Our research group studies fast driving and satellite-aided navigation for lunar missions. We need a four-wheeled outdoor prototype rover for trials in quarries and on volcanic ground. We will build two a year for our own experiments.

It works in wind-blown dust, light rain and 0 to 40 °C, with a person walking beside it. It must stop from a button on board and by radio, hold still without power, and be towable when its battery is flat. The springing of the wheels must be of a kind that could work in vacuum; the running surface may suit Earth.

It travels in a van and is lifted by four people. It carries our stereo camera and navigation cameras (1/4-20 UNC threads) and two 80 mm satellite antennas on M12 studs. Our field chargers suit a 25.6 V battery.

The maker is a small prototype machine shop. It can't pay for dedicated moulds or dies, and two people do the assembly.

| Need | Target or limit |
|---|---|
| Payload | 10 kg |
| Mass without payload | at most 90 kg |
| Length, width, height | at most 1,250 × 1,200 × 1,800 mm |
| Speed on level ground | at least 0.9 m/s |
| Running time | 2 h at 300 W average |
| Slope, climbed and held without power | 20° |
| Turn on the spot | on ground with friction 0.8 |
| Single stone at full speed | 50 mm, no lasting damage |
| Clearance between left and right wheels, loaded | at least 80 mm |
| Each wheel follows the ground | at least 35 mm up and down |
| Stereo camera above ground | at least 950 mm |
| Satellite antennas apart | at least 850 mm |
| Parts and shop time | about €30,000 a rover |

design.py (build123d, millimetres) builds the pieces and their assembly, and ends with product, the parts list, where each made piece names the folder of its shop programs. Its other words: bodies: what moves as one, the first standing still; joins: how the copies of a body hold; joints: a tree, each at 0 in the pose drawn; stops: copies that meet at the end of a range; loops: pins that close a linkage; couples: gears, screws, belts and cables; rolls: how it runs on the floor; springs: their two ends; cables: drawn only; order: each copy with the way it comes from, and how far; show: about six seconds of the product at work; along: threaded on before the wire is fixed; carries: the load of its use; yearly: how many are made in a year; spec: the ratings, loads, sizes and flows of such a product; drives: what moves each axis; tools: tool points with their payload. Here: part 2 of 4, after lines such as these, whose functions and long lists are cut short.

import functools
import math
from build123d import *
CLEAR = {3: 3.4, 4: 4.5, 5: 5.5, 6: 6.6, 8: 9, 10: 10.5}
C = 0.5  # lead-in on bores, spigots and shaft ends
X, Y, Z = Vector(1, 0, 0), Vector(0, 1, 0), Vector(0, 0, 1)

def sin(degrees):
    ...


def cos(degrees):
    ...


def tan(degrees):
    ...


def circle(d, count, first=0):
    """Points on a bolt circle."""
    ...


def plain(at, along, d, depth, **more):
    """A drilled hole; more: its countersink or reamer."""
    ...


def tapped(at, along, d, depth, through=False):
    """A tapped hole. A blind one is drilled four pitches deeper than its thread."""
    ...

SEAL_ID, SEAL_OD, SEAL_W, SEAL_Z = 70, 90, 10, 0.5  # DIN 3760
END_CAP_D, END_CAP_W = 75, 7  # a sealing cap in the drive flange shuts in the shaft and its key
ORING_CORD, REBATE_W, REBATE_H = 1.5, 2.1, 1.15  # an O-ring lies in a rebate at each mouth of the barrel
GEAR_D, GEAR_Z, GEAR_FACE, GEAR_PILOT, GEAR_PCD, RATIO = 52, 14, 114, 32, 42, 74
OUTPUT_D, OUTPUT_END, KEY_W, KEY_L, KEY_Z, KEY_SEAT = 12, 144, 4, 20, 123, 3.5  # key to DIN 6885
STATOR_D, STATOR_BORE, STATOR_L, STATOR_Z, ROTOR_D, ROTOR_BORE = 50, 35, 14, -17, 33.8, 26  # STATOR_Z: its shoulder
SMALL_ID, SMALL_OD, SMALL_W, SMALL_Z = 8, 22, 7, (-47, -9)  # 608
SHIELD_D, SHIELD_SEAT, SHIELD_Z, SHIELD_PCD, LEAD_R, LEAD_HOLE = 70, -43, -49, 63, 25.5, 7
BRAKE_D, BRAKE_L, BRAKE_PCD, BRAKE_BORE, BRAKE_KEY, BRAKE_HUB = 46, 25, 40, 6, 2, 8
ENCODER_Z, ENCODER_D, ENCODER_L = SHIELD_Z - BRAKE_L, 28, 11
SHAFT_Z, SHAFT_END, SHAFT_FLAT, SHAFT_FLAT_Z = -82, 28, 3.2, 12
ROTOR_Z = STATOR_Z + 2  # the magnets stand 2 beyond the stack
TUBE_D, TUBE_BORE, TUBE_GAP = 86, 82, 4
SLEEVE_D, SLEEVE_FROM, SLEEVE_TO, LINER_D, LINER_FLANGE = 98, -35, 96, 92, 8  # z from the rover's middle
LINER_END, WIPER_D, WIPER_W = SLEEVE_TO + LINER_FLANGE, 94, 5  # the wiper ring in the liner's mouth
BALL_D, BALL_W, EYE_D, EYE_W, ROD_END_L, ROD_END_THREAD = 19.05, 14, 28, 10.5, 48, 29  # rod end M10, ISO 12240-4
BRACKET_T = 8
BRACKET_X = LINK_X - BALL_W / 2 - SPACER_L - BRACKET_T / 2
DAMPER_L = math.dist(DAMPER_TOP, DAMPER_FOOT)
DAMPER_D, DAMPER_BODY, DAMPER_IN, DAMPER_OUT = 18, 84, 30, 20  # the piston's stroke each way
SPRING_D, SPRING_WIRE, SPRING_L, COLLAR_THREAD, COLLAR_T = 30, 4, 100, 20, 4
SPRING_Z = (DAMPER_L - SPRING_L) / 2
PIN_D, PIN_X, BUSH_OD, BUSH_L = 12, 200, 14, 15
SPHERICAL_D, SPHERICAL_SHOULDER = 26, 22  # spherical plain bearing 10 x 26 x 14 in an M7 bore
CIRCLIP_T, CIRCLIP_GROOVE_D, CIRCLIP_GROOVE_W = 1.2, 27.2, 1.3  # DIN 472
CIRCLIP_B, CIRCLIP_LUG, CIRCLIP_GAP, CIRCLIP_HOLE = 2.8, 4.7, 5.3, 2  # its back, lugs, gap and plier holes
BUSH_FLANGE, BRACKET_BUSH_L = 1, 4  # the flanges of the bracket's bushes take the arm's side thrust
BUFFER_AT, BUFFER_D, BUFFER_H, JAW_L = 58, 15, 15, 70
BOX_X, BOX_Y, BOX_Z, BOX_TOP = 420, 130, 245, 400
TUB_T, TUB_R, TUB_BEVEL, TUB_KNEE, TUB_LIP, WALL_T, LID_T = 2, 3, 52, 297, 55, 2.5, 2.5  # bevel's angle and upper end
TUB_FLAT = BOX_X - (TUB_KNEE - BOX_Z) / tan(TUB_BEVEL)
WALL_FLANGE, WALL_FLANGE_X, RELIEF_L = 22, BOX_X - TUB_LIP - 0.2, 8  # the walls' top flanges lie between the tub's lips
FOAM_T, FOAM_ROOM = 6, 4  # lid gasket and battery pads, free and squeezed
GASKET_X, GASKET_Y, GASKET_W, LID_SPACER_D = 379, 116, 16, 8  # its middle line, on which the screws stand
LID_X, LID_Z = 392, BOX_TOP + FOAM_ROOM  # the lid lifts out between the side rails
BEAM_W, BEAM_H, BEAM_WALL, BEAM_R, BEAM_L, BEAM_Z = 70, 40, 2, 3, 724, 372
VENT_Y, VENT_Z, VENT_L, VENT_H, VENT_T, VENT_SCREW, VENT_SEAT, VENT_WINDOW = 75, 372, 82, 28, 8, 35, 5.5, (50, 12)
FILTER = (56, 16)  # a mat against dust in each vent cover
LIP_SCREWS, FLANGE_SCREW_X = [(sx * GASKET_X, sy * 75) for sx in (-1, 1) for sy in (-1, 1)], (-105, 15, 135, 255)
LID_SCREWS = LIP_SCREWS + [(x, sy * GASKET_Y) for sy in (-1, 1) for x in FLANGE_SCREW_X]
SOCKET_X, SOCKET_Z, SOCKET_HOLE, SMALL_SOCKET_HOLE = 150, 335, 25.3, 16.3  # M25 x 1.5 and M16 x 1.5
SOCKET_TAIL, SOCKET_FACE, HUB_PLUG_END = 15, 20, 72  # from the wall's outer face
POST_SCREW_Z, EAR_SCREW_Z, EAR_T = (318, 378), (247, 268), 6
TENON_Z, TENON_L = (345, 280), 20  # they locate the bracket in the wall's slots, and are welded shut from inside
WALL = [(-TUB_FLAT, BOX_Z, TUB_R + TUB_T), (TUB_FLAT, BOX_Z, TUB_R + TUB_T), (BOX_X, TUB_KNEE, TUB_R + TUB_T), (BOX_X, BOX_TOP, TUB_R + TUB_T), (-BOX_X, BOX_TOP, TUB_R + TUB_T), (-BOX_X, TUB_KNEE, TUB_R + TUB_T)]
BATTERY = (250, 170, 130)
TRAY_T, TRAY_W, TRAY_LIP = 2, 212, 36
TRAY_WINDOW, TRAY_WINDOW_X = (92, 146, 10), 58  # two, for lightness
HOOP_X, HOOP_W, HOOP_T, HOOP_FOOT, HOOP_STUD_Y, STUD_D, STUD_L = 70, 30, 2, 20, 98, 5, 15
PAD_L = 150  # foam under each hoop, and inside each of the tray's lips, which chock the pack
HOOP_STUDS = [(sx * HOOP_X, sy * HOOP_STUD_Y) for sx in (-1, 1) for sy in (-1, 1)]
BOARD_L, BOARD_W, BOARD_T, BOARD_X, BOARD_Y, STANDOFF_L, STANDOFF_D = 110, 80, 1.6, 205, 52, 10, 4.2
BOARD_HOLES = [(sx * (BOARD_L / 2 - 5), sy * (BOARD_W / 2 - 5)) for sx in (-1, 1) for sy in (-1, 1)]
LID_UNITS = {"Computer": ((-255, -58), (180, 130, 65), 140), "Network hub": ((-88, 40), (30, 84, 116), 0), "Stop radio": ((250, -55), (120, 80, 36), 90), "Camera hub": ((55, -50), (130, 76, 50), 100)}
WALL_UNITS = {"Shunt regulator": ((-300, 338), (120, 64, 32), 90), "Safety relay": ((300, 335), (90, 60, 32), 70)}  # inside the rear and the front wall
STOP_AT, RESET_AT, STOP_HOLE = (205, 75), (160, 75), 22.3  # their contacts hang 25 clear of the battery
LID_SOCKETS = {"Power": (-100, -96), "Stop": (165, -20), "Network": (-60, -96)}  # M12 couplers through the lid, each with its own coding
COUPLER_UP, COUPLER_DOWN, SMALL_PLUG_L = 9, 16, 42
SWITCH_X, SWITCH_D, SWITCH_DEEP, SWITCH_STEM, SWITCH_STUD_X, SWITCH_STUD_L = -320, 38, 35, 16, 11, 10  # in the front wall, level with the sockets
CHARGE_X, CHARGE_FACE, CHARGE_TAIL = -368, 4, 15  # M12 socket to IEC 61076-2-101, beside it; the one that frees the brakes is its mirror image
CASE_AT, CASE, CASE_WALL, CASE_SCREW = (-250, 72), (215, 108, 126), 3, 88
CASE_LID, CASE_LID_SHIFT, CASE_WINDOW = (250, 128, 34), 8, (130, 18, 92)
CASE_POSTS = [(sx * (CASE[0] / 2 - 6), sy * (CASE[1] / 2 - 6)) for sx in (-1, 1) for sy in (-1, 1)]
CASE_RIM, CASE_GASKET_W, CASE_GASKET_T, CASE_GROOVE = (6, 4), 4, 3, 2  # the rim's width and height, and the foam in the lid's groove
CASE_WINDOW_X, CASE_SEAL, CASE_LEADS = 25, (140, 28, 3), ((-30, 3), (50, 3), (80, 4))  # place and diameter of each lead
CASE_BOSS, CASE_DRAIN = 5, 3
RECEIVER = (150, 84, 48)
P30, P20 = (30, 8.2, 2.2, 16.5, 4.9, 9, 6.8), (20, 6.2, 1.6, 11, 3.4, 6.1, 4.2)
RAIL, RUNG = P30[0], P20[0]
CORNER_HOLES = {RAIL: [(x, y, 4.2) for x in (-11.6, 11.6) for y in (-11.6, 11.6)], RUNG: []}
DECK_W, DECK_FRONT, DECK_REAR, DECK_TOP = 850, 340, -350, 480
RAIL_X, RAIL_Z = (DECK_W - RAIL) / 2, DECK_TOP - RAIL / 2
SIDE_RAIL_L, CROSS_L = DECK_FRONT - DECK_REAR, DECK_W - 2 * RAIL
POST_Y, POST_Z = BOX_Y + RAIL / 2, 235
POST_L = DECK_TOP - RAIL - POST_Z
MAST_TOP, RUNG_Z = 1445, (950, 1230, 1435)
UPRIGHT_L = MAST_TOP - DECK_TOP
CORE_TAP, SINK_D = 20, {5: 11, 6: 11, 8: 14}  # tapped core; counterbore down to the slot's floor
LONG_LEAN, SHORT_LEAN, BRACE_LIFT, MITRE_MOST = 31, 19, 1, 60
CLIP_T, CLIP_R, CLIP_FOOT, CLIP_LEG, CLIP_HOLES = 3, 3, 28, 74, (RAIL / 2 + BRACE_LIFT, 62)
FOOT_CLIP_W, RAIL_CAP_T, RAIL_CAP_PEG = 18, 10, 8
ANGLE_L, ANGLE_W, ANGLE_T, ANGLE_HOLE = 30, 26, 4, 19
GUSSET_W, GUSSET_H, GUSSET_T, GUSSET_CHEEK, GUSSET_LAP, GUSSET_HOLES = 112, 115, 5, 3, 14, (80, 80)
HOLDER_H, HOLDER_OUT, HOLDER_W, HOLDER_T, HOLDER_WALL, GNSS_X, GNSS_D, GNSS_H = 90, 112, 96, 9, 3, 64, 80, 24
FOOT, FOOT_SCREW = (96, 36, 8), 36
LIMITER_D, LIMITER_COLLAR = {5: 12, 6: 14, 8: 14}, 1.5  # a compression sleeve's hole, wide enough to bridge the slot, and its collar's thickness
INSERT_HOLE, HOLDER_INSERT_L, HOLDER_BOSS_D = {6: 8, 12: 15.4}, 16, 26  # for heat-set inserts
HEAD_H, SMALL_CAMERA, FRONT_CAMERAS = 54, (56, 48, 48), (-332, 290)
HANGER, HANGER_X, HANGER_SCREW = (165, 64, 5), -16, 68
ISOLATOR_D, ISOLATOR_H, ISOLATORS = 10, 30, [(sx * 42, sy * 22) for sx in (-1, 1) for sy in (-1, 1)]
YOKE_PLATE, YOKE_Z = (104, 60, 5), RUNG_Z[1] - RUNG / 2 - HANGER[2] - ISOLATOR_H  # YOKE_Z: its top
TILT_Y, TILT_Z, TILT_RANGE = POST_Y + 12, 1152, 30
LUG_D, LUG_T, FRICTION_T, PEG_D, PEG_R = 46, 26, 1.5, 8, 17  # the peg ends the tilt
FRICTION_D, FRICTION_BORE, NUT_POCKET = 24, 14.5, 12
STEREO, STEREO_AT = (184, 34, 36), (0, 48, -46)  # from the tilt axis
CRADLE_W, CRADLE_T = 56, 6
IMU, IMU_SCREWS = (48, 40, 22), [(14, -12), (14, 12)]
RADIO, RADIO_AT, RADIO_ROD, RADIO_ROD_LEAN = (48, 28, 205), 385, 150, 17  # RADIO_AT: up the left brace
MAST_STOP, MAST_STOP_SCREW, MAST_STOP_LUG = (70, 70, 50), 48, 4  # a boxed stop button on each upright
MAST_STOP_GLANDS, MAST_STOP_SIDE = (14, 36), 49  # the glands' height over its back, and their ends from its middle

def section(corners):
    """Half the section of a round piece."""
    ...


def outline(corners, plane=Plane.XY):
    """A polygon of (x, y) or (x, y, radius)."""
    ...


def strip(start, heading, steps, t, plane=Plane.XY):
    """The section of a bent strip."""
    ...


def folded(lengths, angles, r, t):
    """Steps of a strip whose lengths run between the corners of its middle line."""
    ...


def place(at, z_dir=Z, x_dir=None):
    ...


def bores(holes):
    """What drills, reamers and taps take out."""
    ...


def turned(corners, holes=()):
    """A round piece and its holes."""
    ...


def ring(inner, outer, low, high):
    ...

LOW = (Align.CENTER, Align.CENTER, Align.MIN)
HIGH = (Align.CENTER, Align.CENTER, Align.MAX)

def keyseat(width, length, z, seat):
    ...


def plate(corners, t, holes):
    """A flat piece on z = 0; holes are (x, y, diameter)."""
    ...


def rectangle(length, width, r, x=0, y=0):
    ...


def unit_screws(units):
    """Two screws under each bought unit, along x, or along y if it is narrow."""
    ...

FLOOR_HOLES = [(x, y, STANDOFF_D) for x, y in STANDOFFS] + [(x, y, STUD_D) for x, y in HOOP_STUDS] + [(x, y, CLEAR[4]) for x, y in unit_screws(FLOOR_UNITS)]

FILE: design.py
CLINCH = {3: (4.2, 6.3, 1.5), 5: (6.4, 8.7, 2), 6: (8.7, 11, 4)}  # a self-clinching nut's hole, body and height


def tub_steps():
    """Start and steps of the tub's section, from the left lip round to the right one."""
    half = TUB_T / 2
    flat, knee = TUB_FLAT - half * tan(TUB_BEVEL / 2), TUB_KNEE + half * tan(45 - TUB_BEVEL / 2)
    lengths = [TUB_LIP - half, BOX_TOP - half - knee, (knee - BOX_Z - half) / sin(TUB_BEVEL)]
    angles = [90, 90 - TUB_BEVEL, TUB_BEVEL]
    return (TUB_LIP - BOX_X, BOX_TOP - half), folded([*lengths, 2 * flat, *lengths[::-1]], angles + angles[::-1], TUB_R, TUB_T)


def make_tub():
    start, steps = tub_steps()
    with BuildPart() as tub:
        extrude(strip(start, 180, steps, TUB_T, Plane.XZ), BOX_Y - WALL_T, both=True)
        with BuildSketch(Plane.XY.offset(BOX_Z)):
            for x, y, d in FLOOR_HOLES:
                with Locations((x, y)):
                    Circle(d / 2)
        extrude(amount=TUB_T, mode=Mode.SUBTRACT)
        with Locations(*[(x, y, BOX_TOP) for x, y in LIP_SCREWS]):
            Cylinder(CLINCH[5][0] / 2, TUB_T, align=HIGH, mode=Mode.SUBTRACT)
        with BuildSketch(Plane.YZ):
            with Locations((-VENT_Y, VENT_Z), (VENT_Y, VENT_Z)):
                RectangleRounded(*VENT_WINDOW, 3)
                with Locations((-VENT_SCREW, 0), (VENT_SCREW, 0)):
                    Circle(CLINCH[3][0] / 2)
        extrude(amount=BOX_X, both=True, mode=Mode.SUBTRACT)
    return tub.part


WALL_HOLES = [(s * RAIL_X, z, CLINCH[6][0]) for s in (-1, 1) for z in POST_SCREW_Z] + [(s * SOCKET_X, SOCKET_Z, SOCKET_HOLE) for s in (-1, 1)]
CASE_SCREWS = [(CASE_AT[0] + way * CASE_SCREW, CASE_AT[1]) for way in (-1, 1)]
LID = rectangle(2 * LID_X, 2 * BOX_Y - 2, 4)
LID_SCREW_HOLE = 5.8  # ISO 273 coarse; the nuts' holes are drilled from one jig once the chassis is welded
LID_HOLES = [(x, y, LID_SCREW_HOLE) for x, y in LID_SCREWS] + [(x, y, CLEAR[4]) for x, y in unit_screws(LID_UNITS) + CASE_SCREWS]
LID_HOLES += [(*STOP_AT, STOP_HOLE), (*RESET_AT, STOP_HOLE)] + [(x, y, SMALL_SOCKET_HOLE) for x, y in LID_SOCKETS.values()]


def flange_holes(e):
    """Along the wall, in from its outer face, and diameter."""
    return [(e * x, BOX_Y - GASKET_Y, CLINCH[5][0]) for x in FLANGE_SCREW_X]


def walled(e, unit, holes):
    """Its outer face lies on z = 0, and y runs up."""
    bend = TUB_R + WALL_T
    with BuildPart() as wall:
        add(plate(WALL, WALL_T, holes + [(x, z, CLEAR[4]) for x, z in unit_screws({unit: WALL_UNITS[unit]})]))
        with BuildSketch():
            with Locations(*[(s * BRACKET_X, z) for s in (-1, 1) for z in TENON_Z]):
                Rectangle(BRACKET_T + 0.3, TENON_L + 0.3)
            with Locations((0, BOX_TOP)):
                Rectangle(2 * WALL_FLANGE_X, 2 * bend)
                with GridLocations(2 * WALL_FLANGE_X + WALL_T, 0, 2, 1):
                    SlotOverall(2 * RELIEF_L, WALL_T, rotation=90)  # bend reliefs
        extrude(amount=WALL_T, mode=Mode.SUBTRACT)
        extrude(strip((BOX_TOP - bend, WALL_T / 2), 0, [(90, TUB_R), WALL_FLANGE - bend], WALL_T, Plane.YZ), WALL_FLANGE_X, both=True)
        for x, z, d in flange_holes(e):
            with Locations(place((x, BOX_TOP, z), Y)):
                Cylinder(d / 2, WALL_T, align=HIGH, mode=Mode.SUBTRACT)
    return wall.part


def make_rear_wall():
    return walled(-1, "Shunt regulator", WALL_HOLES)


def make_front_wall():
    return walled(1, "Safety relay", WALL_HOLES + [(SWITCH_X, SOCKET_Z, STOP_HOLE), *[(s * CHARGE_X, SOCKET_Z, SMALL_SOCKET_HOLE) for s in (-1, 1)]])


def make_lid_gasket():
    with BuildPart() as gasket:
        add(plate(rectangle(2 * GASKET_X + GASKET_W, 2 * GASKET_Y + GASKET_W, 6), FOAM_T, [(x, y, LID_SPACER_D) for x, y in LID_SCREWS]))
        extrude(outline(rectangle(2 * GASKET_X - GASKET_W, 2 * GASKET_Y - GASKET_W, 3)), FOAM_T, mode=Mode.SUBTRACT)
    return gasket.part


def make_lid():
    return plate(LID, LID_T, LID_HOLES)


def make_beam():
    with BuildPart() as beam:
        with BuildSketch(Plane.YZ):
            RectangleRounded(BEAM_W, BEAM_H, BEAM_R)
            RectangleRounded(BEAM_W - 2 * BEAM_WALL, BEAM_H - 2 * BEAM_WALL, BEAM_R - BEAM_WALL, mode=Mode.SUBTRACT)
        extrude(amount=BEAM_L / 2, both=True)
    return beam.part


def make_vent_cover():
    with BuildPart() as cover:
        extrude(outline(rectangle(VENT_L, VENT_H, 3)), VENT_T)
        chamfer(cover.edges().group_by(Axis.Z)[-1], 1.5)
        extrude(outline(rectangle(*FILTER, 3)), FOAM_T - 0.5, mode=Mode.SUBTRACT)
        with GridLocations(0, 5, 1, 3):
            Box(VENT_WINDOW[0], 2, VENT_T, align=LOW, mode=Mode.SUBTRACT)
        with Locations((-VENT_SCREW, 0), (VENT_SCREW, 0)):
            Cylinder(CLEAR[3] / 2, VENT_T, align=LOW, mode=Mode.SUBTRACT)
        with Locations((-VENT_SCREW, 0, VENT_SEAT), (VENT_SCREW, 0, VENT_SEAT)):
            Cylinder(3.25, VENT_T, align=LOW, mode=Mode.SUBTRACT)
    return cover.part


def make_vent_filter():
    return plate(rectangle(*FILTER, 3), FOAM_T, [])

def tray_steps():
    half = BATTERY[0] / 2 + FOAM_ROOM + TRAY_T / 2
    return (-half, TRAY_LIP), folded([TRAY_LIP - TRAY_T / 2, 2 * half, TRAY_LIP - TRAY_T / 2], [90, 90], TUB_R, TRAY_T)


def make_battery_tray():
    start, steps = tray_steps()
    with BuildPart() as tray:
        extrude(strip(start, -90, steps, TRAY_T, Plane.XZ), TRAY_W / 2, both=True)
        with Locations(*HOOP_STUDS):
            Cylinder(CLEAR[5] / 2, TRAY_T, align=LOW, mode=Mode.SUBTRACT)
        for way in (-1, 1):
            extrude(outline(rectangle(*TRAY_WINDOW, x=way * TRAY_WINDOW_X)), TRAY_T, mode=Mode.SUBTRACT)
    return tray.part


def hoop_steps():
    half = (BATTERY[1] + HOOP_T) / 2 + 0.3
    return (-half - HOOP_FOOT, HOOP_T / 2), folded([HOOP_FOOT, BATTERY[2] + FOAM_ROOM, 2 * half, BATTERY[2] + FOAM_ROOM, HOOP_FOOT], [90, -90, -90, 90], TUB_R, HOOP_T)


def make_battery_hoop():
    start, steps = hoop_steps()
    with BuildPart() as strap:
        extrude(strip(start, 0, steps, HOOP_T, Plane.XZ), HOOP_W / 2, both=True)
        with Locations((-HOOP_STUD_Y, 0), (HOOP_STUD_Y, 0)):
            Cylinder(CLEAR[5] / 2, HOOP_T, align=LOW, mode=Mode.SUBTRACT)
    return strap.part


def make_battery_pad():
    return plate(rectangle(PAD_L, HOOP_W, 0), FOAM_T, [])


def make_driver_board():
    return plate(rectangle(BOARD_L, BOARD_W, 0), BOARD_T, [(x, y, 3.2) for x, y in BOARD_HOLES])


def case_frame(inner, outer, plane=Plane.XY):
    """A band round the case, from inner to outer beyond its wall."""
    with BuildSketch() as band:
        for by, mode in ((outer, Mode.ADD), (inner, Mode.SUBTRACT)):
            RectangleRounded(CASE[0] + 2 * by, CASE[1] + 2 * by, 6 + by, mode=mode)
    return plane * band.face()


def make_receiver_case():
    length, width, height = CASE
    with BuildPart() as case:
        extrude(outline(rectangle(length, width, 6)), height)
        extrude(outline(rectangle(length - 2 * CASE_WALL, width - 2 * CASE_WALL, 3), Plane.XY.offset(CASE_WALL)), height, mode=Mode.SUBTRACT)
        with Locations(*CASE_POSTS):
            Cylinder(4.5, height, align=LOW)
        with Locations(*[(x, y, height) for x, y in CASE_POSTS]):
            Cylinder(1.15, 12, align=HIGH, mode=Mode.SUBTRACT)
        with Locations((-CASE_SCREW, 0), (CASE_SCREW, 0)):
            Cylinder(7, CASE_WALL + CASE_BOSS, align=LOW)
            Cylinder(CLEAR[4] / 2, CASE_WALL + CASE_BOSS, align=LOW, mode=Mode.SUBTRACT)
        extrude(case_frame(0, CASE_RIM[0], Plane.XY.offset(height)), -CASE_RIM[1])
        with BuildSketch(Plane.XZ.offset(width / 2)):
            with Locations((CASE_WINDOW_X, CASE_WINDOW[2])):
                RectangleRounded(*CASE_WINDOW[:2], 4)  # the leads' way in
            with Locations(*[(way * CASE_SCREW, CASE_WALL + CASE_DRAIN / 2 + 0.2) for way in (-1, 1)]):
                Circle(CASE_DRAIN / 2)
        extrude(amount=-CASE_WALL, mode=Mode.SUBTRACT)
    return case.part


def make_case_seal():
    """It closes the window from inside. Each hole is slit with a knife to pass its plug"""
    return plate(rectangle(*CASE_SEAL[:2], 4), CASE_SEAL[2], [(x - CASE_WINDOW_X, 0, d) for x, d in CASE_LEADS])


def make_case_gasket():
    with BuildPart() as gasket:
        extrude(case_frame(1, 1 + CASE_GASKET_W), CASE_GASKET_T)
    return gasket.part


def make_case_lid():
    length, width, height = CASE_LID
    with BuildPart() as lid:
        extrude(outline(rectangle(length, width, 12, CASE_LID_SHIFT)), height)
        fillet(lid.edges().group_by(Axis.Z)[-1], 8)
        extrude(outline(rectangle(CASE[0] - 2 * CASE_WALL, CASE[1] - 2 * CASE_WALL, 3)), height - 4, mode=Mode.SUBTRACT)
        extrude(case_frame(0.7, 1.3 + CASE_GASKET_W), CASE_GROOVE, mode=Mode.SUBTRACT)
        with Locations((CASE_LID_SHIFT + length / 2 - 10.5, 0)):
            Box(13, width - 24, height - 8, align=LOW, mode=Mode.SUBTRACT)  # grip under the overhang
        with Locations(*CASE_POSTS):
            Cylinder(5.5, height - 4, align=LOW)
            Cylinder(1.65, height, align=LOW, mode=Mode.SUBTRACT)
        with Locations(*[(x, y, 4) for x, y in CASE_POSTS]):
            Cylinder(3.5, height, align=LOW, mode=Mode.SUBTRACT)
        with Locations((CASE_LID_SHIFT + 20, 0)):
            Cylinder(6.25, height, align=LOW, mode=Mode.SUBTRACT)
    return lid.part


# ================================================================ deck and mast
def profile_corners(profile):
    """The outline of a slotted profile."""
    size, slot, lip, room, depth, floor, _ = profile
    h = size / 2
    half = [(slot / 2, h), (slot / 2, h - lip), (room / 2, h - lip), (room / 2, h - depth), (room / 2 - floor + depth, h - floor)]
    side = [*half, *[(-x, y) for x, y in half[::-1]], (-h, h, size / 15)]
    return [(round(x * cos(a) - y * sin(a), 3), round(x * sin(a) + y * cos(a), 3), *r) for a in (0, 90, 180, 270) for x, y, *r in side]


def core_taps(profile, ends):
    return [{**tapped((0, 0, z), -Z if z else Z, round(profile[6] + 0.9), CORE_TAP), "d": profile[6]} for z in ends]


def cross_holes(profile, places, screw):
    """For a screw that crosses from +x, with its head sunk to the slot's floor."""
    size, floor = profile[0], profile[5]
    return [plain((size / 2, 0, z), -X, SINK_D[screw], floor, angle=180) for z in places], [plain((size / 2, 0, z), -X, CLEAR[screw], size + 1) for z in places]


def profiled(profile, length, holes=()):
    """A length of slotted profile along z."""
    with BuildPart() as bar:
        extrude(outline(profile_corners(profile)), length)
        for x, y, d in [(0, 0, profile[6]), *CORNER_HOLES[profile[0]]]:
            with Locations((x, y, 0)):
                Cylinder(d / 2, length, align=LOW, mode=Mode.SUBTRACT)
        for tool in bores(holes):
            add(tool, mode=Mode.SUBTRACT)
    return bar.part


SIDE_RAIL_SINKS = [way * POST_Y - DECK_REAR for way in (-1, 1)]
UPRIGHT_SINKS = [z - DECK_TOP for z in RUNG_Z[:2]]
POST_SINKS = [z - POST_Z for z in POST_SCREW_Z]


def make_post():
    return profiled(P30, POST_L, core_taps(P30, [POST_L]) + sum(cross_holes(P30, POST_SINKS, 6), []))


def make_side_rail():
    return profiled(P30, SIDE_RAIL_L, core_taps(P30, [0, SIDE_RAIL_L]) + sum(cross_holes(P30, SIDE_RAIL_SINKS, 8), []))


def make_end_rail():
    return profiled(P30, CROSS_L)


def make_upright():
    return profiled(P30, UPRIGHT_L, core_taps(P30, [UPRIGHT_L]) + sum(cross_holes(P30, UPRIGHT_SINKS, 5), []))


def make_rung():
    return profiled(P20, CROSS_L, core_taps(P20, [0, CROSS_L]))


def brace_span(lean):
    """A brace's outer face, from the deck's end to the upright."""
    return (POST_Y - RAIL / 2 - DECK_REAR if lean == LONG_LEAN else DECK_FRONT - POST_Y - RAIL / 2) / sin(lean)


def brace_cuts(lean):
    """Place and mitre of a brace's two cuts, on its middle line; its outer face is +x."""
    mitre = min(90 - lean, MITRE_MOST)
    return (BRACE_LIFT + RUNG / 2 * tan(lean), -lean), (brace_span(lean) - RUNG / tan(lean) + RUNG / 2 * tan(mitre), mitre)


def braced(lean):
    (low, foot), (high, head) = brace_cuts(lean)
    with BuildPart() as brace:
        add(profiled(P20, brace_span(lean) + RUNG))
        split(bisect_by=Plane((0, 0, low), z_dir=(-sin(foot), 0, cos(foot))), keep=Keep.TOP)
        split(bisect_by=Plane((0, 0, high), z_dir=(-sin(head), 0, cos(head))), keep=Keep.BOTTOM)
    return brace.part


def make_long_brace():
    return braced(LONG_LEAN)


def make_short_brace():
    return braced(SHORT_LEAN)


def clip_steps(lean):
    """The foot lies on z = 0 along -x; the corner of the clip's upper face is over the origin."""
    shift = CLIP_T / 2 * tan(lean / 2)
    return (-CLIP_FOOT, CLIP_T / 2), folded([CLIP_FOOT + shift, CLIP_LEG + shift], [lean], CLIP_R, CLIP_T)


def clipped(lean, width, screw):
    start, steps = clip_steps(lean)
    with BuildPart() as clip:
        extrude(strip(start, 0, steps, CLIP_T, Plane.XZ), width / 2, both=True)
        with Locations((-CLIP_HOLES[0], 0, 0)):
            Cylinder(CLEAR[screw] / 2, 4 * CLIP_T, mode=Mode.SUBTRACT)
        with Locations(Pos(0, 0, CLIP_T) * Rot(0, -lean, 0) * Pos(CLIP_HOLES[1], 0, 0)):
            Cylinder(CLEAR[5] / 2, 4 * CLIP_T, mode=Mode.SUBTRACT)
    return clip.part


def make_long_clip():
    return clipped(LONG_LEAN, RUNG, 6)


def make_short_clip():
    return clipped(SHORT_LEAN, RUNG, 6)


def make_long_foot_clip():
    return clipped(LONG_LEAN, FOOT_CLIP_W, 8)


def make_short_foot_clip():
    return clipped(SHORT_LEAN, FOOT_CLIP_W, 8)


def make_rail_cap():
    """It covers a side rail's end and the clip's screw; x runs up."""
    with BuildPart() as cap:
        extrude(outline(rectangle(RAIL, RAIL, 2)), RAIL_CAP_T)
        chamfer(cap.edges().group_by(Axis.Z)[-1], 1)
        with Locations((2.5, 0)):
            Box(RAIL, FOOT_CLIP_W + 0.6, RAIL_CAP_T - 2, align=LOW, mode=Mode.SUBTRACT)
        for x, y, d in CORNER_HOLES[RAIL]:
            with Locations((x, y)):
                add(turned([(0, -RAIL_CAP_PEG), (d - 0.4, -RAIL_CAP_PEG, C), (d - 0.4, 0), (0, 0)]))
    return cap.part


def limiter(d, length):
    """The section of a flanged compression sleeve."""
    outside = LIMITER_D[d] - 0.2
    return [(CLEAR[d], -length), (outside, -length, 0.3), (outside, 0), (LIMITER_D[d] + 4, 0), (LIMITER_D[d] + 4, LIMITER_COLLAR), (CLEAR[d], LIMITER_COLLAR)]


HOLDER_SLEEVE, GUSSET_SLEEVE, RUNG_SLEEVE = limiter(8, HOLDER_T), limiter(6, GUSSET_T), limiter(5, GUSSET_T)


def make_holder_sleeve():
    return turned(HOLDER_SLEEVE)


def make_gusset_sleeve():
    return turned(GUSSET_SLEEVE)


def make_rung_sleeve():
    return turned(RUNG_SLEEVE)


def make_gusset():
    """The origin is the corner under the top rung; x runs inboard."""
    inner = RAIL / 2 + 0.3
    cheek = [(-GUSSET_LAP, RUNG), (-GUSSET_LAP, -GUSSET_H), (GUSSET_T, -GUSSET_H), (GUSSET_W, -GUSSET_T), (GUSSET_W, RUNG)]
    with BuildPart() as gusset:
        extrude(outline(cheek, Plane.XZ), inner + GUSSET_CHEEK, both=True)
        extrude(outline([(GUSSET_T, -GUSSET_T), (GUSSET_T, -GUSSET_H), (GUSSET_W, -GUSSET_T)], Plane.XZ), inner - 2, both=True, mode=Mode.SUBTRACT)
        Box(2 * GUSSET_LAP, 2 * inner, 3 * GUSSET_H, align=(Align.MAX, Align.CENTER, Align.CENTER), mode=Mode.SUBTRACT)
        Box(3 * GUSSET_W, RUNG + 0.6, RUNG, align=LOW, mode=Mode.SUBTRACT)
        with Locations(place((0, 0, -GUSSET_HOLES[0]), X)):
            Cylinder(LIMITER_D[6] / 2, 2 * GUSSET_T, mode=Mode.SUBTRACT)
        with Locations((GUSSET_HOLES[1], 0, 0)):
            Cylinder(LIMITER_D[5] / 2, 2 * GUSSET_T, mode=Mode.SUBTRACT)
    return gusset.part


def holder_body(wall):
    """The flare of an antenna holder, or the room in it: it grows outboard from the upright's middle."""
    rows = [(-HOLDER_H, RAIL / 2 + 7, RAIL + 8, 4), (-HOLDER_H * 0.55, 46, 46, 9), (0, HOLDER_OUT - 8, HOLDER_W - 10, 34)]
    faces = [outline([(2 + wall, wall - w / 2), (x - 1.5 * wall, wall - w / 2, max(r - wall, 1)), (x - 1.5 * wall, w / 2 - wall, max(r - wall, 1)), (2 + wall, w / 2 - wall)], Plane.XY.offset(z)) for z, x, w, r in rows]
    with BuildPart() as flare:
        loft(faces, ruled=True)
    return flare.part


def make_antenna_holder():
    """The origin is the middle of the upright's top; x runs outboard."""
    with BuildPart() as holder:
        add(holder_body(0))
        add(holder_body(HOLDER_WALL), mode=Mode.SUBTRACT)
        Box(RAIL + 0.5, RAIL + 0.5, HOLDER_H, align=HIGH, mode=Mode.SUBTRACT)
        extrude(outline([(-RAIL / 2, -22, 4), (2, -HOLDER_W / 2, 12), (HOLDER_OUT, -HOLDER_W / 2, 42), (HOLDER_OUT, HOLDER_W / 2, 42), (2, HOLDER_W / 2, 12), (-RAIL / 2, 22, 4)]), HOLDER_T)
        Cylinder(LIMITER_D[8] / 2, HOLDER_T, align=LOW, mode=Mode.SUBTRACT)
        with Locations((GNSS_X, 0, HOLDER_T)):
            Cylinder(HOLDER_BOSS_D / 2, HOLDER_INSERT_L, align=HIGH)
            Cylinder(INSERT_HOLE[12] / 2, HOLDER_INSERT_L, align=HIGH, mode=Mode.SUBTRACT)
    return holder.part


HANGER_HOLES = [tapped((x - HANGER_X, y, 0), Z, 4, HANGER[2], through=True) for x, y in ISOLATORS]
HANGER_BOLTS = [(way * HANGER_SCREW, 0, CLEAR[5]) for way in (-1, 1)]


# ================================================================ sensor mounts
def make_camera_foot():
    with BuildPart() as foot:
        extrude(outline(rectangle(*FOOT[:2], 8)), FOOT[2] - 3)
        Cylinder(FOOT[1] / 2 - 1, FOOT[2], align=LOW)
        with Locations((-FOOT_SCREW, 0), (FOOT_SCREW, 0)):
            Cylinder(LIMITER_D[5] / 2, FOOT[2], align=LOW, mode=Mode.SUBTRACT)
        Cylinder(INSERT_HOLE[6] / 2, FOOT[2], align=LOW, mode=Mode.SUBTRACT)
    return foot.part


def make_hanger_plate():
    with BuildPart() as hanger:
        add(plate(rectangle(*HANGER[:2], 8), HANGER[2], HANGER_BOLTS))
        add(bores(HANGER_HOLES), mode=Mode.SUBTRACT)
    return hanger.part


def make_camera_yoke():
    """The origin is on the tilt axis, in the face that the friction washer lies on."""
    top, back = YOKE_Z - TILT_Z, POST_Y - TILT_Y
    with BuildPart() as yoke:
        with Locations((0, back, top)):
            Box(*YOKE_PLATE, align=HIGH)
        fillet(yoke.edges().filter_by(Axis.Z), 8)
        with BuildSketch(Plane.YZ):
            Circle(LUG_D / 2)
            Polygon((-LUG_D / 2, 0), (LUG_D / 2 - 6, 0), (LUG_D / 2 - 6, top - 1), (-LUG_D / 2, top - 1), align=None)
        extrude(amount=-LUG_T)
        with Locations(place((0, 0, 0), X, Y)):
            Cylinder(7, 9, align=LOW)  # journal
            with Locations((-PEG_R, 0)):
                Cylinder(PEG_D / 2, 7, align=LOW)
            Cylinder(CLEAR[6] / 2, 3 * LUG_T, mode=Mode.SUBTRACT)
        with BuildSketch(Plane.YZ.offset(-LUG_T)):
            RegularPolygon(5.15, 6, major_radius=False)
        extrude(amount=NUT_POCKET, mode=Mode.SUBTRACT)  # traps the nut
        with Locations(*[(x, y + back, top) for x, y in ISOLATORS + IMU_SCREWS]):
            Cylinder(CLEAR[4] / 2, YOKE_PLATE[2], align=HIGH, mode=Mode.SUBTRACT)
    return yoke.part


def make_camera_cradle():
    """In the yoke's coordinates."""
    rear, floor, roof = STEREO_AT[1] - STEREO[1] / 2, STEREO_AT[2] - STEREO[2] / 2, STEREO_AT[2] + STEREO[2] / 2
    shelf = [(rear - CRADLE_T, roof), (rear - CRADLE_T, floor - CRADLE_T, 4), (rear + STEREO[1], floor - CRADLE_T), (rear + STEREO[1], floor), (rear, floor), (rear, roof)]
    with BuildPart() as cradle:
        with BuildSketch(Plane.YZ.offset(FRICTION_T)):
            Circle(LUG_D / 2)
            Polygon((-16, -16), (rear - CRADLE_T, floor + 4), (rear - 1, floor + 4), (rear - 1, roof), (20, 11), align=None)
        extrude(amount=LUG_T)
        extrude(outline(shelf, Plane.YZ), CRADLE_W / 2, both=True)
        with Locations(place((0, 0, 0), X, Y)):
            Cylinder(7.2, 11, align=LOW, mode=Mode.SUBTRACT)
            Cylinder(CLEAR[6] / 2 + 0.3, 3 * LUG_T, mode=Mode.SUBTRACT)
        with BuildSketch(Plane.YZ):
            with BuildLine(mode=Mode.PRIVATE) as track:
                CenterArc((0, 0), PEG_R, 180.5, TILT_RANGE - 1)
            SlotArc(track.wire(), PEG_D + 0.4)
        extrude(amount=8, mode=Mode.SUBTRACT)
        with Locations((0, STEREO_AT[1], floor)):
            Cylinder(3.4, CRADLE_T, align=HIGH, mode=Mode.SUBTRACT)  # 1/4-20 camera screw
    return cradle.part


def make_friction_washer():
    return turned(ring(FRICTION_BORE, FRICTION_D, 0, FRICTION_T))


# ================================================================ bought: fasteners
@functools.cache
def make_screw(kind, d, length):
    """ISO 4762 cap, ISO 7380 button or flanged button, or ISO 10642 countersunk screw."""
    tip = [(0, -length), (d, -length, min(0.12 * d, 0.6))]
    with BuildPart() as screw:
        if kind == "cap":
            across, high, key = {3: 5.5, 4: 7, 5: 8.5, 6: 10, 8: 13, 10: 16}[d], d, {3: 2.5, 4: 3, 5: 4, 6: 5, 8: 6, 10: 8}[d]
            revolve(section([*tip, (d, 0), (across, 0), (across, high, 0.1 * d), (0, high)]), Axis.Z)
        elif kind == "button":
            across, high, key = {3: 5.7, 4: 7.6, 5: 9.5, 6: 10.5, 8: 14}[d], 0.55 * d, {3: 2, 4: 2.5, 5: 3, 6: 4, 8: 5}[d]
            revolve(section([*tip, (d, 0), (across, 0), (across, 0.15 * high), (0.88 * across, 0.5 * high), (0.48 * across, high), (0, high)]), Axis.Z)
        elif kind == "flanged":
            high, key = 0.55 * d, 2 * d / 3
            revolve(section([*tip, (d, 0), (2.27 * d, 0), (2.27 * d, 0.2 * d), (1.67 * d, 0.2 * d), (1.4 * d, 0.4 * d), (0.85 * d, high), (0, high)]), Axis.Z)
        else:
            high, key = 0, 0.625 * d
            revolve(section([*tip, (d, -0.62 * d), (2.24 * d, 0), (0, 0)]), Axis.Z)
        with BuildSketch(Plane.XY.offset(high)):
            RegularPolygon(key / 2, 6, major_radius=False)
        extrude(amount=-0.45 * d, mode=Mode.SUBTRACT)
    return screw.part


def make_tapping_screw(length):
    return turned([(0, -length), (0.6, -length), (2.9, 2.3 - length), (2.9, 0), (5.5, 0), (5.5, 2.4, -1), (0, 2.4)])


@functools.cache
def make_nut(d, flats, high, collar=0):
    with BuildPart() as nut:
        with BuildSketch():
            RegularPolygon(flats / 2, 6, major_radius=False)
        extrude(amount=high)
        if collar:
            Cylinder(0.47 * flats, high + collar, align=LOW)
        Cylinder(d / 2, high + collar, align=LOW, mode=Mode.SUBTRACT)
    return nut.part


def make_flange_nut():
    with BuildPart() as nut:
        add(make_nut(10, 15, 10))
        revolve(section([(10, 0), (21.8, 0), (21.8, 1.5), (14, 3.2), (10, 3.2)]), Axis.Z)
    return nut.part


HAMMER = {6: (16, 7.8, 4.2, 1.8, 1.6), 5: (10, 5.8, 3.1, 1, 1.3)}  # length, width, thickness, bevel, neck


def make_hammer_nut(d):
    length, width, thick, bevel, neck = HAMMER[d]
    turning = lambda a, b: [(-a / 2, -b / 2, 0.45 * width), (a / 2, -b / 2), (a / 2, b / 2, 0.45 * width), (-a / 2, b / 2)]
    with BuildPart() as nut:
        extrude(outline([(-length / 2, 0), (-length / 2, bevel - thick), (bevel - length / 2, -thick), (length / 2 - bevel, -thick), (length / 2, bevel - thick), (length / 2, 0)], Plane.YZ), width / 2, both=True)
        extrude(outline(turning(width, length)), -thick, mode=Mode.INTERSECT)
        extrude(outline(turning(width, width)), neck)
        Cylinder(d / 2, 4 * thick, mode=Mode.SUBTRACT)
        if d == 6:  # a spring on the slot's floor keeps it where it is put
            revolve(section(ring(6.5, 7.5, P30[2] - P30[5], -thick)), Axis.Z)
    return nut.part


def make_clinch_nut(d):
    shank, body, high = CLINCH[d]
    return turned([(d, -0.9), (shank, -0.9), (shank, 0), (body, 0), (body, high), (d, high)])


def make_insert(d, length):
    return turned(ring(d, INSERT_HOLE[d], -length, 0))


def make_lead_bush():
    return turned([(5, SHIELD_Z - 1), (9, SHIELD_Z - 1), (9, SHIELD_Z), (LEAD_HOLE, SHIELD_Z), (LEAD_HOLE, SHIELD_SEAT, C), (5, SHIELD_SEAT)])


def make_stud():
    return turned([(0, 0), (STUD_D, 0), (STUD_D, STUD_L, 0.6), (0, STUD_L)])


def make_lid_spacer():
    return turned(ring(5.3, LID_SPACER_D, 0, FOAM_ROOM))


def make_standoff():
    return turned(ring(3, STANDOFF_D, 0, STANDOFF_L))


def make_angle_bracket(width, t):
    """The corner is the origin; its legs run along x and z."""
    with BuildPart() as angle:
        extrude(outline([(0, 0), (ANGLE_L, 0), (ANGLE_L, t), (t, ANGLE_L), (0, ANGLE_L)], Plane.XZ), width / 2, both=True)
        with Locations((t, 0, t)):
            Box(ANGLE_L, width - 6, ANGLE_L, align=(Align.MIN, Align.CENTER, Align.MIN), mode=Mode.SUBTRACT)
        with Locations(place((ANGLE_HOLE, 0, 0), Z), place((0, 0, ANGLE_HOLE), X)):
            Cylinder(CLEAR[6] / 2, 2 * t, mode=Mode.SUBTRACT)
    return angle.part


def make_key(width, length, z, seat):
    with BuildPart() as key:
        extrude(keyseat(width, length, z, seat), width)
    return key.part


def make_strap(size, deep, width, ridge):
    """A hook-and-loop strap round a bar, and over the cables on its +x side."""
    loop = lambda t: [(-size / 2 - t, -size / 2 - t, 1 + t), (size / 2 + t, -size / 2 - t, 1 + t), (size / 2 + ridge + t, -deep / 2 - t / 2, 1 + t), (size / 2 + ridge + t, deep / 2 + t / 2, 1 + t),
                      (size / 2 + t, size / 2 + t, 1 + t), (-size / 2 - t, size / 2 + t, 1 + t)]
    with BuildPart() as strap:
        extrude(outline(loop(1.5)), width / 2, both=True)
        extrude(outline(loop(0)), width / 2, both=True, mode=Mode.SUBTRACT)
    return strap.part


def make_axle_strap():
    with BuildPart() as strap:
        for t, mode in ((1.5, Mode.ADD), (0, Mode.SUBTRACT)):
            r = SLEEVE_D / 2 + t
            with BuildSketch():
                Circle(r)
                Polygon((r * cos(42), r * sin(42)), (r * cos(42), -r * sin(42)), (r + 10.5, -r * sin(42) + (r + 10.5 - r * cos(42)) / tan(42)), (r + 10.5, r * sin(42) - (r + 10.5 - r * cos(42)) / tan(42)), align=None)
            extrude(amount=8, both=True, mode=mode)
    return strap.part


def make_radio_strap():
    loop = lambda t: [(-RUNG / 2 - t, -RUNG / 2 - t), (RUNG / 2, -RADIO[0] / 2 - t), (RUNG / 2 + RADIO[1] + t, -RADIO[0] / 2 - t, 6 + t), (RUNG / 2 + RADIO[1] + t, RADIO[0] / 2 + t, 6 + t), (RUNG / 2, RADIO[0] / 2 + t), (-RUNG / 2 - t, RUNG / 2 + t)]
    with BuildPart() as strap:
        extrude(outline(loop(1.5)), 24, both=True)
        extrude(outline(loop(0)), 24, both=True, mode=Mode.SUBTRACT)
    return strap.part


# ================================================================ bought: drive and suspension parts
def make_bearing_ring(bore, outside, width, outer):
    """One ring of a sealed ball bearing; the outer one carries the balls and seals."""
    land, ball = bore + 0.3 * (outside - bore), 0.13 * (outside - bore)
    middle = (land / 2 + 0.6 * ball, width / 2)
    with BuildPart() as race:
        with BuildSketch(Plane.XZ):
            if outer:
                lip = outside - 0.3 * (outside - bore)
                Polygon((land / 2 + 0.05, 0.4), (lip / 2, 0.4), (lip / 2, 0), (outside / 2 - 0.3, 0), (outside / 2, 0.3), (outside / 2, width - 0.3), (outside / 2 - 0.3, width), (lip / 2, width),
                        (lip / 2, width - 0.4), (land / 2 + 0.05, width - 0.4), align=None)
            else:
                Polygon((bore / 2, 0.45), (bore / 2 + 0.45, 0), (land / 2, 0), (land / 2, width), (bore / 2 + 0.45, width), (bore / 2, width - 0.45), align=None)
            with Locations(middle):
                Circle(ball if outer else ball + 0.03, mode=Mode.ADD if outer else Mode.SUBTRACT)
        revolve(axis=Axis.Z)
    return race.part


def make_shaft_seal():
    case = [(0.93, 0), (1, 0.1), (1, 0.9), (0.93, 1), (0.76, 1), (0.72, 0.95), (0.72, 0.28)]
    lip = [(0.3, 0.28), (0.25, 0.42), (0.3, 0.56), (0.4, 0.66), (0.36, 0.88), (0.3, 0.95), (0.23, 0.95), (0, 0.72), (0.205, 0.28), (0.22, 0)]
    return turned([(SEAL_ID + a * (SEAL_OD - SEAL_ID), SEAL_Z + b * SEAL_W) for a, b in case + lip])


def make_wiper():
    low = LINER_END - WIPER_W
    return turned([(TUBE_D + 2, low), (WIPER_D, low, 0.3), (WIPER_D, LINER_END), (TUBE_D + 3.5, LINER_END), (TUBE_D + 1, LINER_END + 2), (TUBE_D - 0.4, LINER_END + 2), (TUBE_D + 2, LINER_END - 2)])


def make_end_cap():
    return turned([(END_CAP_D - 4, 0), (END_CAP_D, 0, C), (END_CAP_D, END_CAP_W, C), (0, END_CAP_W), (0, END_CAP_W - 2), (END_CAP_D - 4, END_CAP_W - 2)])


def make_o_ring(bore):
    with BuildPart() as o_ring:
        Torus((bore + ORING_CORD) / 2, ORING_CORD / 2)
    return o_ring.part


def make_stator_stack():
    with BuildPart() as stack:
        revolve(section(ring(STATOR_BORE, STATOR_D, STATOR_Z - STATOR_L, STATOR_Z)), Axis.Z)
        with Locations((0, 0, STATOR_Z)):
            with PolarLocations(STATOR_BORE / 2, 18):
                Box(2.4, 1.2, STATOR_L, align=HIGH, mode=Mode.SUBTRACT)
    return stack.part


def make_stator_windings():
    with BuildPart() as windings:
        for foot, tip in ((STATOR_Z, STATOR_Z + 4), (STATOR_Z - STATOR_L, STATOR_Z - STATOR_L - 4)):
            revolve(section([(37.6, foot), (46.8, foot), (46.8, tip, 1.2), (37.6, tip, 1.2)]), Axis.Z)
            with Locations((0, 0, tip)):
                with PolarLocations(21, 18):
                    Box(7, 0.8, 6, mode=Mode.SUBTRACT)
    return windings.part


def make_hall_board():
    return turned(ring(36, 46, STATOR_Z - STATOR_L - 5.2, STATOR_Z - STATOR_L - 4))


def make_motor_rotor():
    with BuildPart() as rotor:
        revolve(section(ring(ROTOR_BORE, ROTOR_D, ROTOR_Z - STATOR_L - 4, ROTOR_Z)), Axis.Z)
        with Locations((0, 0, ROTOR_Z)):
            with PolarLocations(ROTOR_D / 2, 20):
                Box(4, 0.5, STATOR_L + 4, align=HIGH, mode=Mode.SUBTRACT)
    return rotor.part


def make_brake_body():
    with BuildPart() as body:
        revolve(section([(11.5, SHIELD_Z - 4), (BRAKE_D - 1, SHIELD_Z - 4), (BRAKE_D - 1, SHIELD_Z - 6.6), (BRAKE_D, SHIELD_Z - 6.6), (BRAKE_D, ENCODER_Z, C), (11.5, ENCODER_Z)]), Axis.Z)
        with Locations(*[(x, y, SHIELD_Z) for x, y in circle(BRAKE_PCD, 3, 60)]):
            Cylinder(2.5, 5, align=HIGH)
            Cylinder(1.6, BRAKE_L, align=HIGH, mode=Mode.SUBTRACT)
    return body.part


def make_brake_disc():
    with BuildPart() as disc:
        revolve(section([(BRAKE_BORE, SHIELD_Z), (33, SHIELD_Z), (33, SHIELD_Z - 4), (10.5, SHIELD_Z - 4), (10.5, SHIELD_Z - BRAKE_HUB), (BRAKE_BORE, SHIELD_Z - BRAKE_HUB)]), Axis.Z)
        with Locations((2, 0, SHIELD_Z)):
            Box(4, BRAKE_KEY, BRAKE_HUB, align=HIGH, mode=Mode.SUBTRACT)
    return disc.part


def make_encoder_body():
    back = ENCODER_Z - ENCODER_L
    return turned([(6.5, ENCODER_Z), (BRAKE_D, ENCODER_Z), (BRAKE_D, ENCODER_Z - 1.5), (ENCODER_D, ENCODER_Z - 1.5), (ENCODER_D, back, 1), (0, back), (0, back + 1.5), (22.2, back + 1.5), (22.2, ENCODER_Z - 1.5), (6.5, ENCODER_Z - 1.5)],
                  [plain((x, y, ENCODER_Z), -Z, 3.2, 2) for x, y in circle(BRAKE_PCD, 3, 60)])


def make_encoder_disc():
    return turned([(BRAKE_BORE + 0.02, ENCODER_Z - 1.6), (10, ENCODER_Z - 1.6), (10, ENCODER_Z - 5), (22, ENCODER_Z - 5), (22, ENCODER_Z - 6), (10, ENCODER_Z - 6), (10, SHAFT_Z), (BRAKE_BORE + 0.02, SHAFT_Z)])


def make_gearbox_case():
    with BuildPart() as case:
        revolve(section([(18.1, GEAR_Z), (GEAR_D, GEAR_Z, 1), (GEAR_D, GEAR_FACE, 1), (GEAR_PILOT - 0.03, GEAR_FACE), (GEAR_PILOT - 0.03, GEAR_FACE + 3, C), (OUTPUT_D + 0.05, GEAR_FACE + 3),
                         (OUTPUT_D + 0.05, 100), (44, 100), (44, 36), (18.1, 36)]), Axis.Z)
        with Locations(*[(x, y, GEAR_FACE) for x, y in circle(GEAR_PCD, 4, 45)]):
            Cylinder(2.5, 10, align=HIGH, mode=Mode.SUBTRACT)
    return case.part


def make_gearbox_output():
    carriers = [corner for z in (44, 63, 82) for corner in ((20, z - 2), (20, z), (43, z), (43, z + 17))]
    with BuildPart() as output:
        revolve(section([(0, 42), *carriers, (20, 99), (20, 99.9), (OUTPUT_D - 0.02, 99.9), (OUTPUT_D - 0.02, OUTPUT_END, C), (0, OUTPUT_END)]), Axis.Z)
        extrude(keyseat(KEY_W, KEY_L, KEY_Z, KEY_SEAT), KEY_W, mode=Mode.SUBTRACT)
    return output.part


def make_gearbox_input():
    with BuildPart() as coupling:
        revolve(section([(0, GEAR_Z), (18, GEAR_Z), (18, 36.1), (24, 36.1), (24, 38), (9, 38), (9, 41.5), (0, 41.5)]), Axis.Z)
        with BuildSketch(Plane.XY.offset(GEAR_Z)):
            Circle(SMALL_ID / 2 + 0.015)
            with Locations((SHAFT_FLAT + 0.02, 0)):
                Rectangle(2, SMALL_ID, align=(Align.MIN, Align.CENTER), mode=Mode.SUBTRACT)
        extrude(amount=SHAFT_END - GEAR_Z + 2, mode=Mode.SUBTRACT)
    return coupling.part


def eye():
    """The eye of a rod end or damper; its bolt runs along y."""
    with BuildPart() as head:
        with Locations(Rot(90, 0, 0)):
            Cylinder(EYE_D / 2, EYE_W)
        fillet(head.edges().filter_by(GeomType.CIRCLE), 1.5)
        Sphere(BALL_D / 2 + 0.03, rotation=(90, 0, 0), mode=Mode.SUBTRACT)
    return head.part


def make_rod_end():
    with BuildPart() as body:
        add(eye())
        revolve(section([(0, -12), (9, -12), (10, -15), (10, -ROD_END_L, 0.8), (0, -ROD_END_L)]), Axis.Z)
    return body.part


def make_spherical_ring():
    with BuildPart() as race:
        with Locations(Rot(90, 0, 0)):
            Cylinder(SPHERICAL_D / 2, EYE_W)
        chamfer(race.edges().filter_by(GeomType.CIRCLE), 0.3)
        Sphere(BALL_D / 2 + 0.03, rotation=(90, 0, 0), mode=Mode.SUBTRACT)
    return race.part


def make_circlip():
    """As it lies in its groove, with its gap at -y."""
    outer = CIRCLIP_GROOVE_D / 2
    reach, across = outer - CIRCLIP_LUG + CIRCLIP_HOLE, CIRCLIP_GAP / 2 + CIRCLIP_HOLE
    turn = math.degrees(math.asin(across / reach))
    with BuildPart() as circlip:
        with BuildSketch() as flat:
            Circle(outer + CIRCLIP_B)
            with Locations((0, -0.2 * CIRCLIP_B)):
                Circle(outer - 0.8 * CIRCLIP_B, mode=Mode.SUBTRACT)
            with Locations(Rot(0, 0, turn) * Pos(-CIRCLIP_GAP / 4, -outer)):
                Rectangle(2 * CIRCLIP_HOLE + CIRCLIP_GAP / 2, 2 * CIRCLIP_LUG)
            mirror(about=Plane.YZ)
            Circle(outer, mode=Mode.INTERSECT)
            Rectangle(CIRCLIP_GAP, 2 * outer, align=(Align.CENTER, Align.MAX), mode=Mode.SUBTRACT)
            fillet(flat.vertices(), 0.2 * CIRCLIP_B)
            with Locations(*[(way * across, -reach * cos(turn)) for way in (-1, 1)]):
                Circle(CIRCLIP_HOLE / 2, mode=Mode.SUBTRACT)
        extrude(amount=CIRCLIP_T)
    return circlip.part


def make_ball():
    with BuildPart() as ball:
        Sphere(BALL_D / 2, rotation=(90, 0, 0))
        Box(BALL_D + 1, BALL_W, BALL_D + 1, mode=Mode.INTERSECT)
        with Locations(Rot(90, 0, 0)):
            Cylinder(5.02, BALL_W, mode=Mode.SUBTRACT)
    return ball.part


PISTON_Z, PISTON_L, COLLAR_Z = 50, 10, (16, 34)  # COLLAR_Z: the collar's thread


def make_damper_body():
    """From the upper eye along +z."""
    low, high = PISTON_Z - DAMPER_IN, PISTON_Z + PISTON_L + DAMPER_OUT
    with BuildPart() as body:
        add(eye())
        revolve(section([(0, 12), (9, 12), (10, 15), (COLLAR_THREAD, COLLAR_Z[0]), (COLLAR_THREAD, COLLAR_Z[1]), (DAMPER_D, COLLAR_Z[1]), (DAMPER_D, DAMPER_BODY, 1), (8.06, DAMPER_BODY),
                         (8.06, high), (14.06, high), (14.06, low), (0, low)]), Axis.Z)
    return body.part

def make_damper_rod():
    seat = SPRING_Z + SPRING_L
    with BuildPart() as rod:
        with Locations((0, 0, DAMPER_L)):
            add(eye())
        revolve(section([(0, PISTON_Z), (14, PISTON_Z), (14, PISTON_Z + PISTON_L), (8, PISTON_Z + PISTON_L), (8, seat - 4), (DAMPER_D, seat - 4), (DAMPER_D, seat), (SPRING_D + 2, seat), (SPRING_D + 2, seat + 3),
                         (10, DAMPER_L - 16), (9, DAMPER_L - 12), (0, DAMPER_L - 12)]), Axis.Z)
    return rod.part


def make_damper_collar():
    """It sets the spring's preload, and with it the ride height of its corner."""
    with BuildPart() as collar:
        revolve(section(ring(COLLAR_THREAD, SPRING_D + 2, SPRING_Z - COLLAR_T, SPRING_Z)), Axis.Z)
        with PolarLocations(SPRING_D / 2 + 1, 6):
            Box(3, 4, 2 * SPRING_Z, align=LOW, mode=Mode.SUBTRACT)
    return collar.part


def make_damper_spring():
    return turned(ring(SPRING_D - 2 * SPRING_WIRE, SPRING_D, 0, SPRING_L))


def make_bush(length):
    return turned([(PIN_D + 0.03, BUSH_FLANGE, 0.3), (20, BUSH_FLANGE), (20, 0), (BUSH_OD, 0), (BUSH_OD, BUSH_FLANGE - length, 0.4), (PIN_D + 0.03, BUSH_FLANGE - length)])


def make_buffer():
    return turned([(0, -9), (4, -9, 0.4), (4, 0), (BUFFER_D, 0), (BUFFER_D, BUFFER_H, -1.5), (0, BUFFER_H)])


GLAND_H = 25


def make_gland():
    with BuildPart() as gland:
        with BuildSketch():
            RegularPolygon(9.5, 6, major_radius=False)
        extrude(amount=4)
        revolve(section([(0, -8), (16, -8), (16, 7), (21, 7), (21, GLAND_H, -4), (0, GLAND_H)]), Axis.Z)
        Cylinder(5.1, 3 * GLAND_H, mode=Mode.SUBTRACT)
    return gland.part


# ================================================================ bought: electrics and sensors
def make_battery():
    with BuildPart() as battery:
        Box(*BATTERY, align=LOW)
        fillet(battery.edges(), 5)
        with Locations(*[place((-BATTERY[0] / 2, y, BATTERY[2] - 22), -X) for y in (-35, 35)]):
            Cylinder(8, 10, align=LOW)  # terminals
    return battery.part


def make_unit(middle, size, span, fins=0):
    """A bought box with two M4 holes in its base."""
    with BuildPart() as unit:
        Box(*size, align=LOW)
        fillet(unit.edges().filter_by(Axis.Z), 4)
        chamfer(unit.edges().group_by(Axis.Z)[-1], 1)
        if fins:
            with Locations((0, 0, size[2])):
                with GridLocations((size[0] - 16) / fins, 0, fins, 1):
                    Box((size[0] - 16) / fins / 2, size[1], 6, align=HIGH, mode=Mode.SUBTRACT)
        with Locations(*unit_screws({"": ((0, 0), size, span)})):
            Cylinder(2, 9, align=LOW, mode=Mode.SUBTRACT)
    return unit.part


def make_receiver():
    with BuildPart() as receiver:
        Box(*RECEIVER, align=LOW)
        fillet(receiver.edges().filter_by(Axis.Z), 4)
        Box(2 * CASE_SCREW + 14, 40, 8, align=LOW)
        with Locations((-CASE_SCREW, 0), (CASE_SCREW, 0)):
            Cylinder(2, 8, align=LOW, mode=Mode.SUBTRACT)
    return receiver.part


def make_stop_body():
    with BuildPart() as body:
        revolve(section([(0, -18), (22, -18), (22, 0), (29.5, 0), (29.5, 11, 1), (18.2, 11), (18.2, -4), (0, -4)]), Axis.Z)
    return body.part


def make_stop_nut():
    return turned(ring(22, 29, 0, 6))


def make_stop_head():
    return turned([(0, 1), (18, 1), (18, 20), (40, 20), (40, 39, -9), (0, 39)])


def make_reset_head():
    return turned([(0, 1), (18, 1), (18, 16), (24, 16), (24, 22, -2), (0, 22)])


def make_stop_contacts():
    with BuildPart() as block:
        with Locations((0, 0, -18)):
            Box(20, 38, 29, align=HIGH)
    return block.part


def make_mast_stop_box():
    """Its back is z = 0; x runs along the upright, and y inboard to its two glands."""
    length, width, high = MAST_STOP
    with BuildPart() as box:
        extrude(outline(rectangle(2 * MAST_STOP_SCREW + 20, RAIL, 6)), MAST_STOP_LUG)
        extrude(outline(rectangle(length, width, 6)), high)
        with Locations(*[place((0, width / 2, z), Y) for z in MAST_STOP_GLANDS]):
            Cylinder(9, MAST_STOP_SIDE - width / 2, align=LOW)
        with Locations((0, 0, high)):
            Cylinder(14.75, 11, align=LOW)
        with Locations((0, 0, high - 4)):
            Cylinder(9.1, 15, align=LOW, mode=Mode.SUBTRACT)
        with Locations((-MAST_STOP_SCREW, 0), (MAST_STOP_SCREW, 0)):
            Cylinder(CLEAR[6] / 2, MAST_STOP_LUG, align=LOW, mode=Mode.SUBTRACT)
    return box.part


def make_switch_body():
    """The wall's outer face is z = 0."""
    with BuildPart() as body:
        revolve(section([(0, -SWITCH_DEEP), (SWITCH_D, -SWITCH_DEEP, 2), (SWITCH_D, -WALL_T), (22, -WALL_T), (22, SWITCH_STEM, C), (12.2, SWITCH_STEM), (12.2, 0), (0, 0)]), Axis.Z)
        with Locations((-SWITCH_STUD_X, 0, -SWITCH_DEEP), (SWITCH_STUD_X, 0, -SWITCH_DEEP)):
            Cylinder(4, SWITCH_STUD_L, align=HIGH)  # terminals
    return body.part


def make_switch_key():
    with BuildPart() as key:
        with Locations((0, 0, SWITCH_STEM + 4)):
            Box(44, 7, 16, align=LOW)
        fillet(key.edges(), 2)
        revolve(section([(0, 0), (12, 0, C), (12, SWITCH_STEM + 0.5), (20, SWITCH_STEM + 0.5), (20, SWITCH_STEM + 7, 1), (0, SWITCH_STEM + 7)]), Axis.Z)
    return key.part


def make_charge_socket():
    with BuildPart() as socket:
        revolve(section([(0, -CHARGE_TAIL), (16, -CHARGE_TAIL, C), (16, 0), (20, 0), (20, CHARGE_FACE, C), (12, CHARGE_FACE), (12, -5), (8.4, -5), (8.4, 3.5), (0, 3.5)]), Axis.Z)
        with Locations(*[(x, y, 3.5) for x, y in circle(5.5, 4, 45)]):
            Cylinder(0.5, 8, align=HIGH, mode=Mode.SUBTRACT)
    return socket.part


def make_hub_socket():
    """The wall's outer face is z = 0."""
    with BuildPart() as socket:
        revolve(section([(0, -SOCKET_TAIL), (20, -SOCKET_TAIL, C), (20, -WALL_T - 3), (32, -WALL_T - 3), (32, -WALL_T), (25, -WALL_T), (25, 8, C), (22, 8), (22, SOCKET_FACE, C), (17, SOCKET_FACE, C), (17, 8), (0, 8)]), Axis.Z)
        with Locations((8.5, 0, 8)):
            Box(3, 2, SOCKET_FACE - 9, align=LOW)  # key
    return socket.part


def make_hub_plug():
    with BuildPart() as plug_:
        revolve(section([(0, 9), (16.8, 9, C), (16.8, SOCKET_FACE), (22, SOCKET_FACE), (22, 10), (30, 10, 1), (30, 30, 1), (24, 30), (24, 58), (20, 60), (20, HUB_PLUG_END, -3), (0, HUB_PLUG_END)]), Axis.Z)
        with Locations((7.65, 0, 9)):
            Box(1.7, 2.3, SOCKET_FACE - 9, align=LOW, mode=Mode.SUBTRACT)  # keyway
    return plug_.part


def make_lid_coupler():
    """The lid's top is z = 0; it takes a plug from each side."""
    return turned([(0, 8 - COUPLER_DOWN), (12, 8 - COUPLER_DOWN), (12, -COUPLER_DOWN), (16, -COUPLER_DOWN, C), (16, 0), (20, 0), (20, 3, C), (15, 3), (15, COUPLER_UP, C), (12, COUPLER_UP), (12, COUPLER_UP - 8), (0, COUPLER_UP - 8)])


def make_small_plug():
    return turned([(0, -7), (12, -7, C), (12, 0), (15, 0), (15, 12, C), (14, 12), (14, SMALL_PLUG_L - 10), (9, SMALL_PLUG_L), (0, SMALL_PLUG_L)])


def make_socket_cap():
    return turned([(9, -7), (12, -7, C), (12, 0), (15, 0), (15, 8, 1), (0, 8), (0, 0), (9, 0)])


def make_puck(d, high, stud):
    """A satellite antenna on its M12 stud."""
    return turned([(0, -stud), (12, -stud, 0.8), (12, 0), (d, 0), (d, 0.45 * high, -3), (0.7 * d, high, -0.5 * high), (0, high)])


def make_ball_head():
    with BuildPart() as head:
        revolve(section([(0, -8), (6, -8, C), (6, 0), (32, 0), (32, 6), (27, 8), (27, 36, -4), (9, 36), (9, HEAD_H - 6), (28, HEAD_H - 6), (28, HEAD_H), (6.35, HEAD_H), (6.35, HEAD_H + 5), (0, HEAD_H + 5)]), Axis.Z)
        with Locations((0, 0, 34)):
            Sphere(10)
        with Locations(place((0, 0, 22), X)):
            add(turned([(0, 0), (6, 0), (6, 21), (24, 21, -2), (24, 31, -2), (0, 31)]))  # clamping knob
    return head.part


def make_small_camera():
    width, deep, high = SMALL_CAMERA
    with BuildPart() as camera:
        with Locations((-6, 10, 0)):
            Box(width, deep, high, align=LOW)
        fillet(camera.edges(), 5)
        with Locations(place((-6, 10 + deep / 2, high / 2), Y)):
            Cylinder(16, 14, align=LOW)
        with Locations(place((-6, 24 + deep / 2, high / 2), Y)):
            Cylinder(12, 2, align=HIGH, mode=Mode.SUBTRACT)
        with Locations(place((-6 - width / 2, 10, 0.4 * high), -X)):
            Cylinder(6, 12, align=LOW)  # plug
        Cylinder(3.175, 7, align=LOW, mode=Mode.SUBTRACT)  # 1/4-20 UNC
    return camera.part
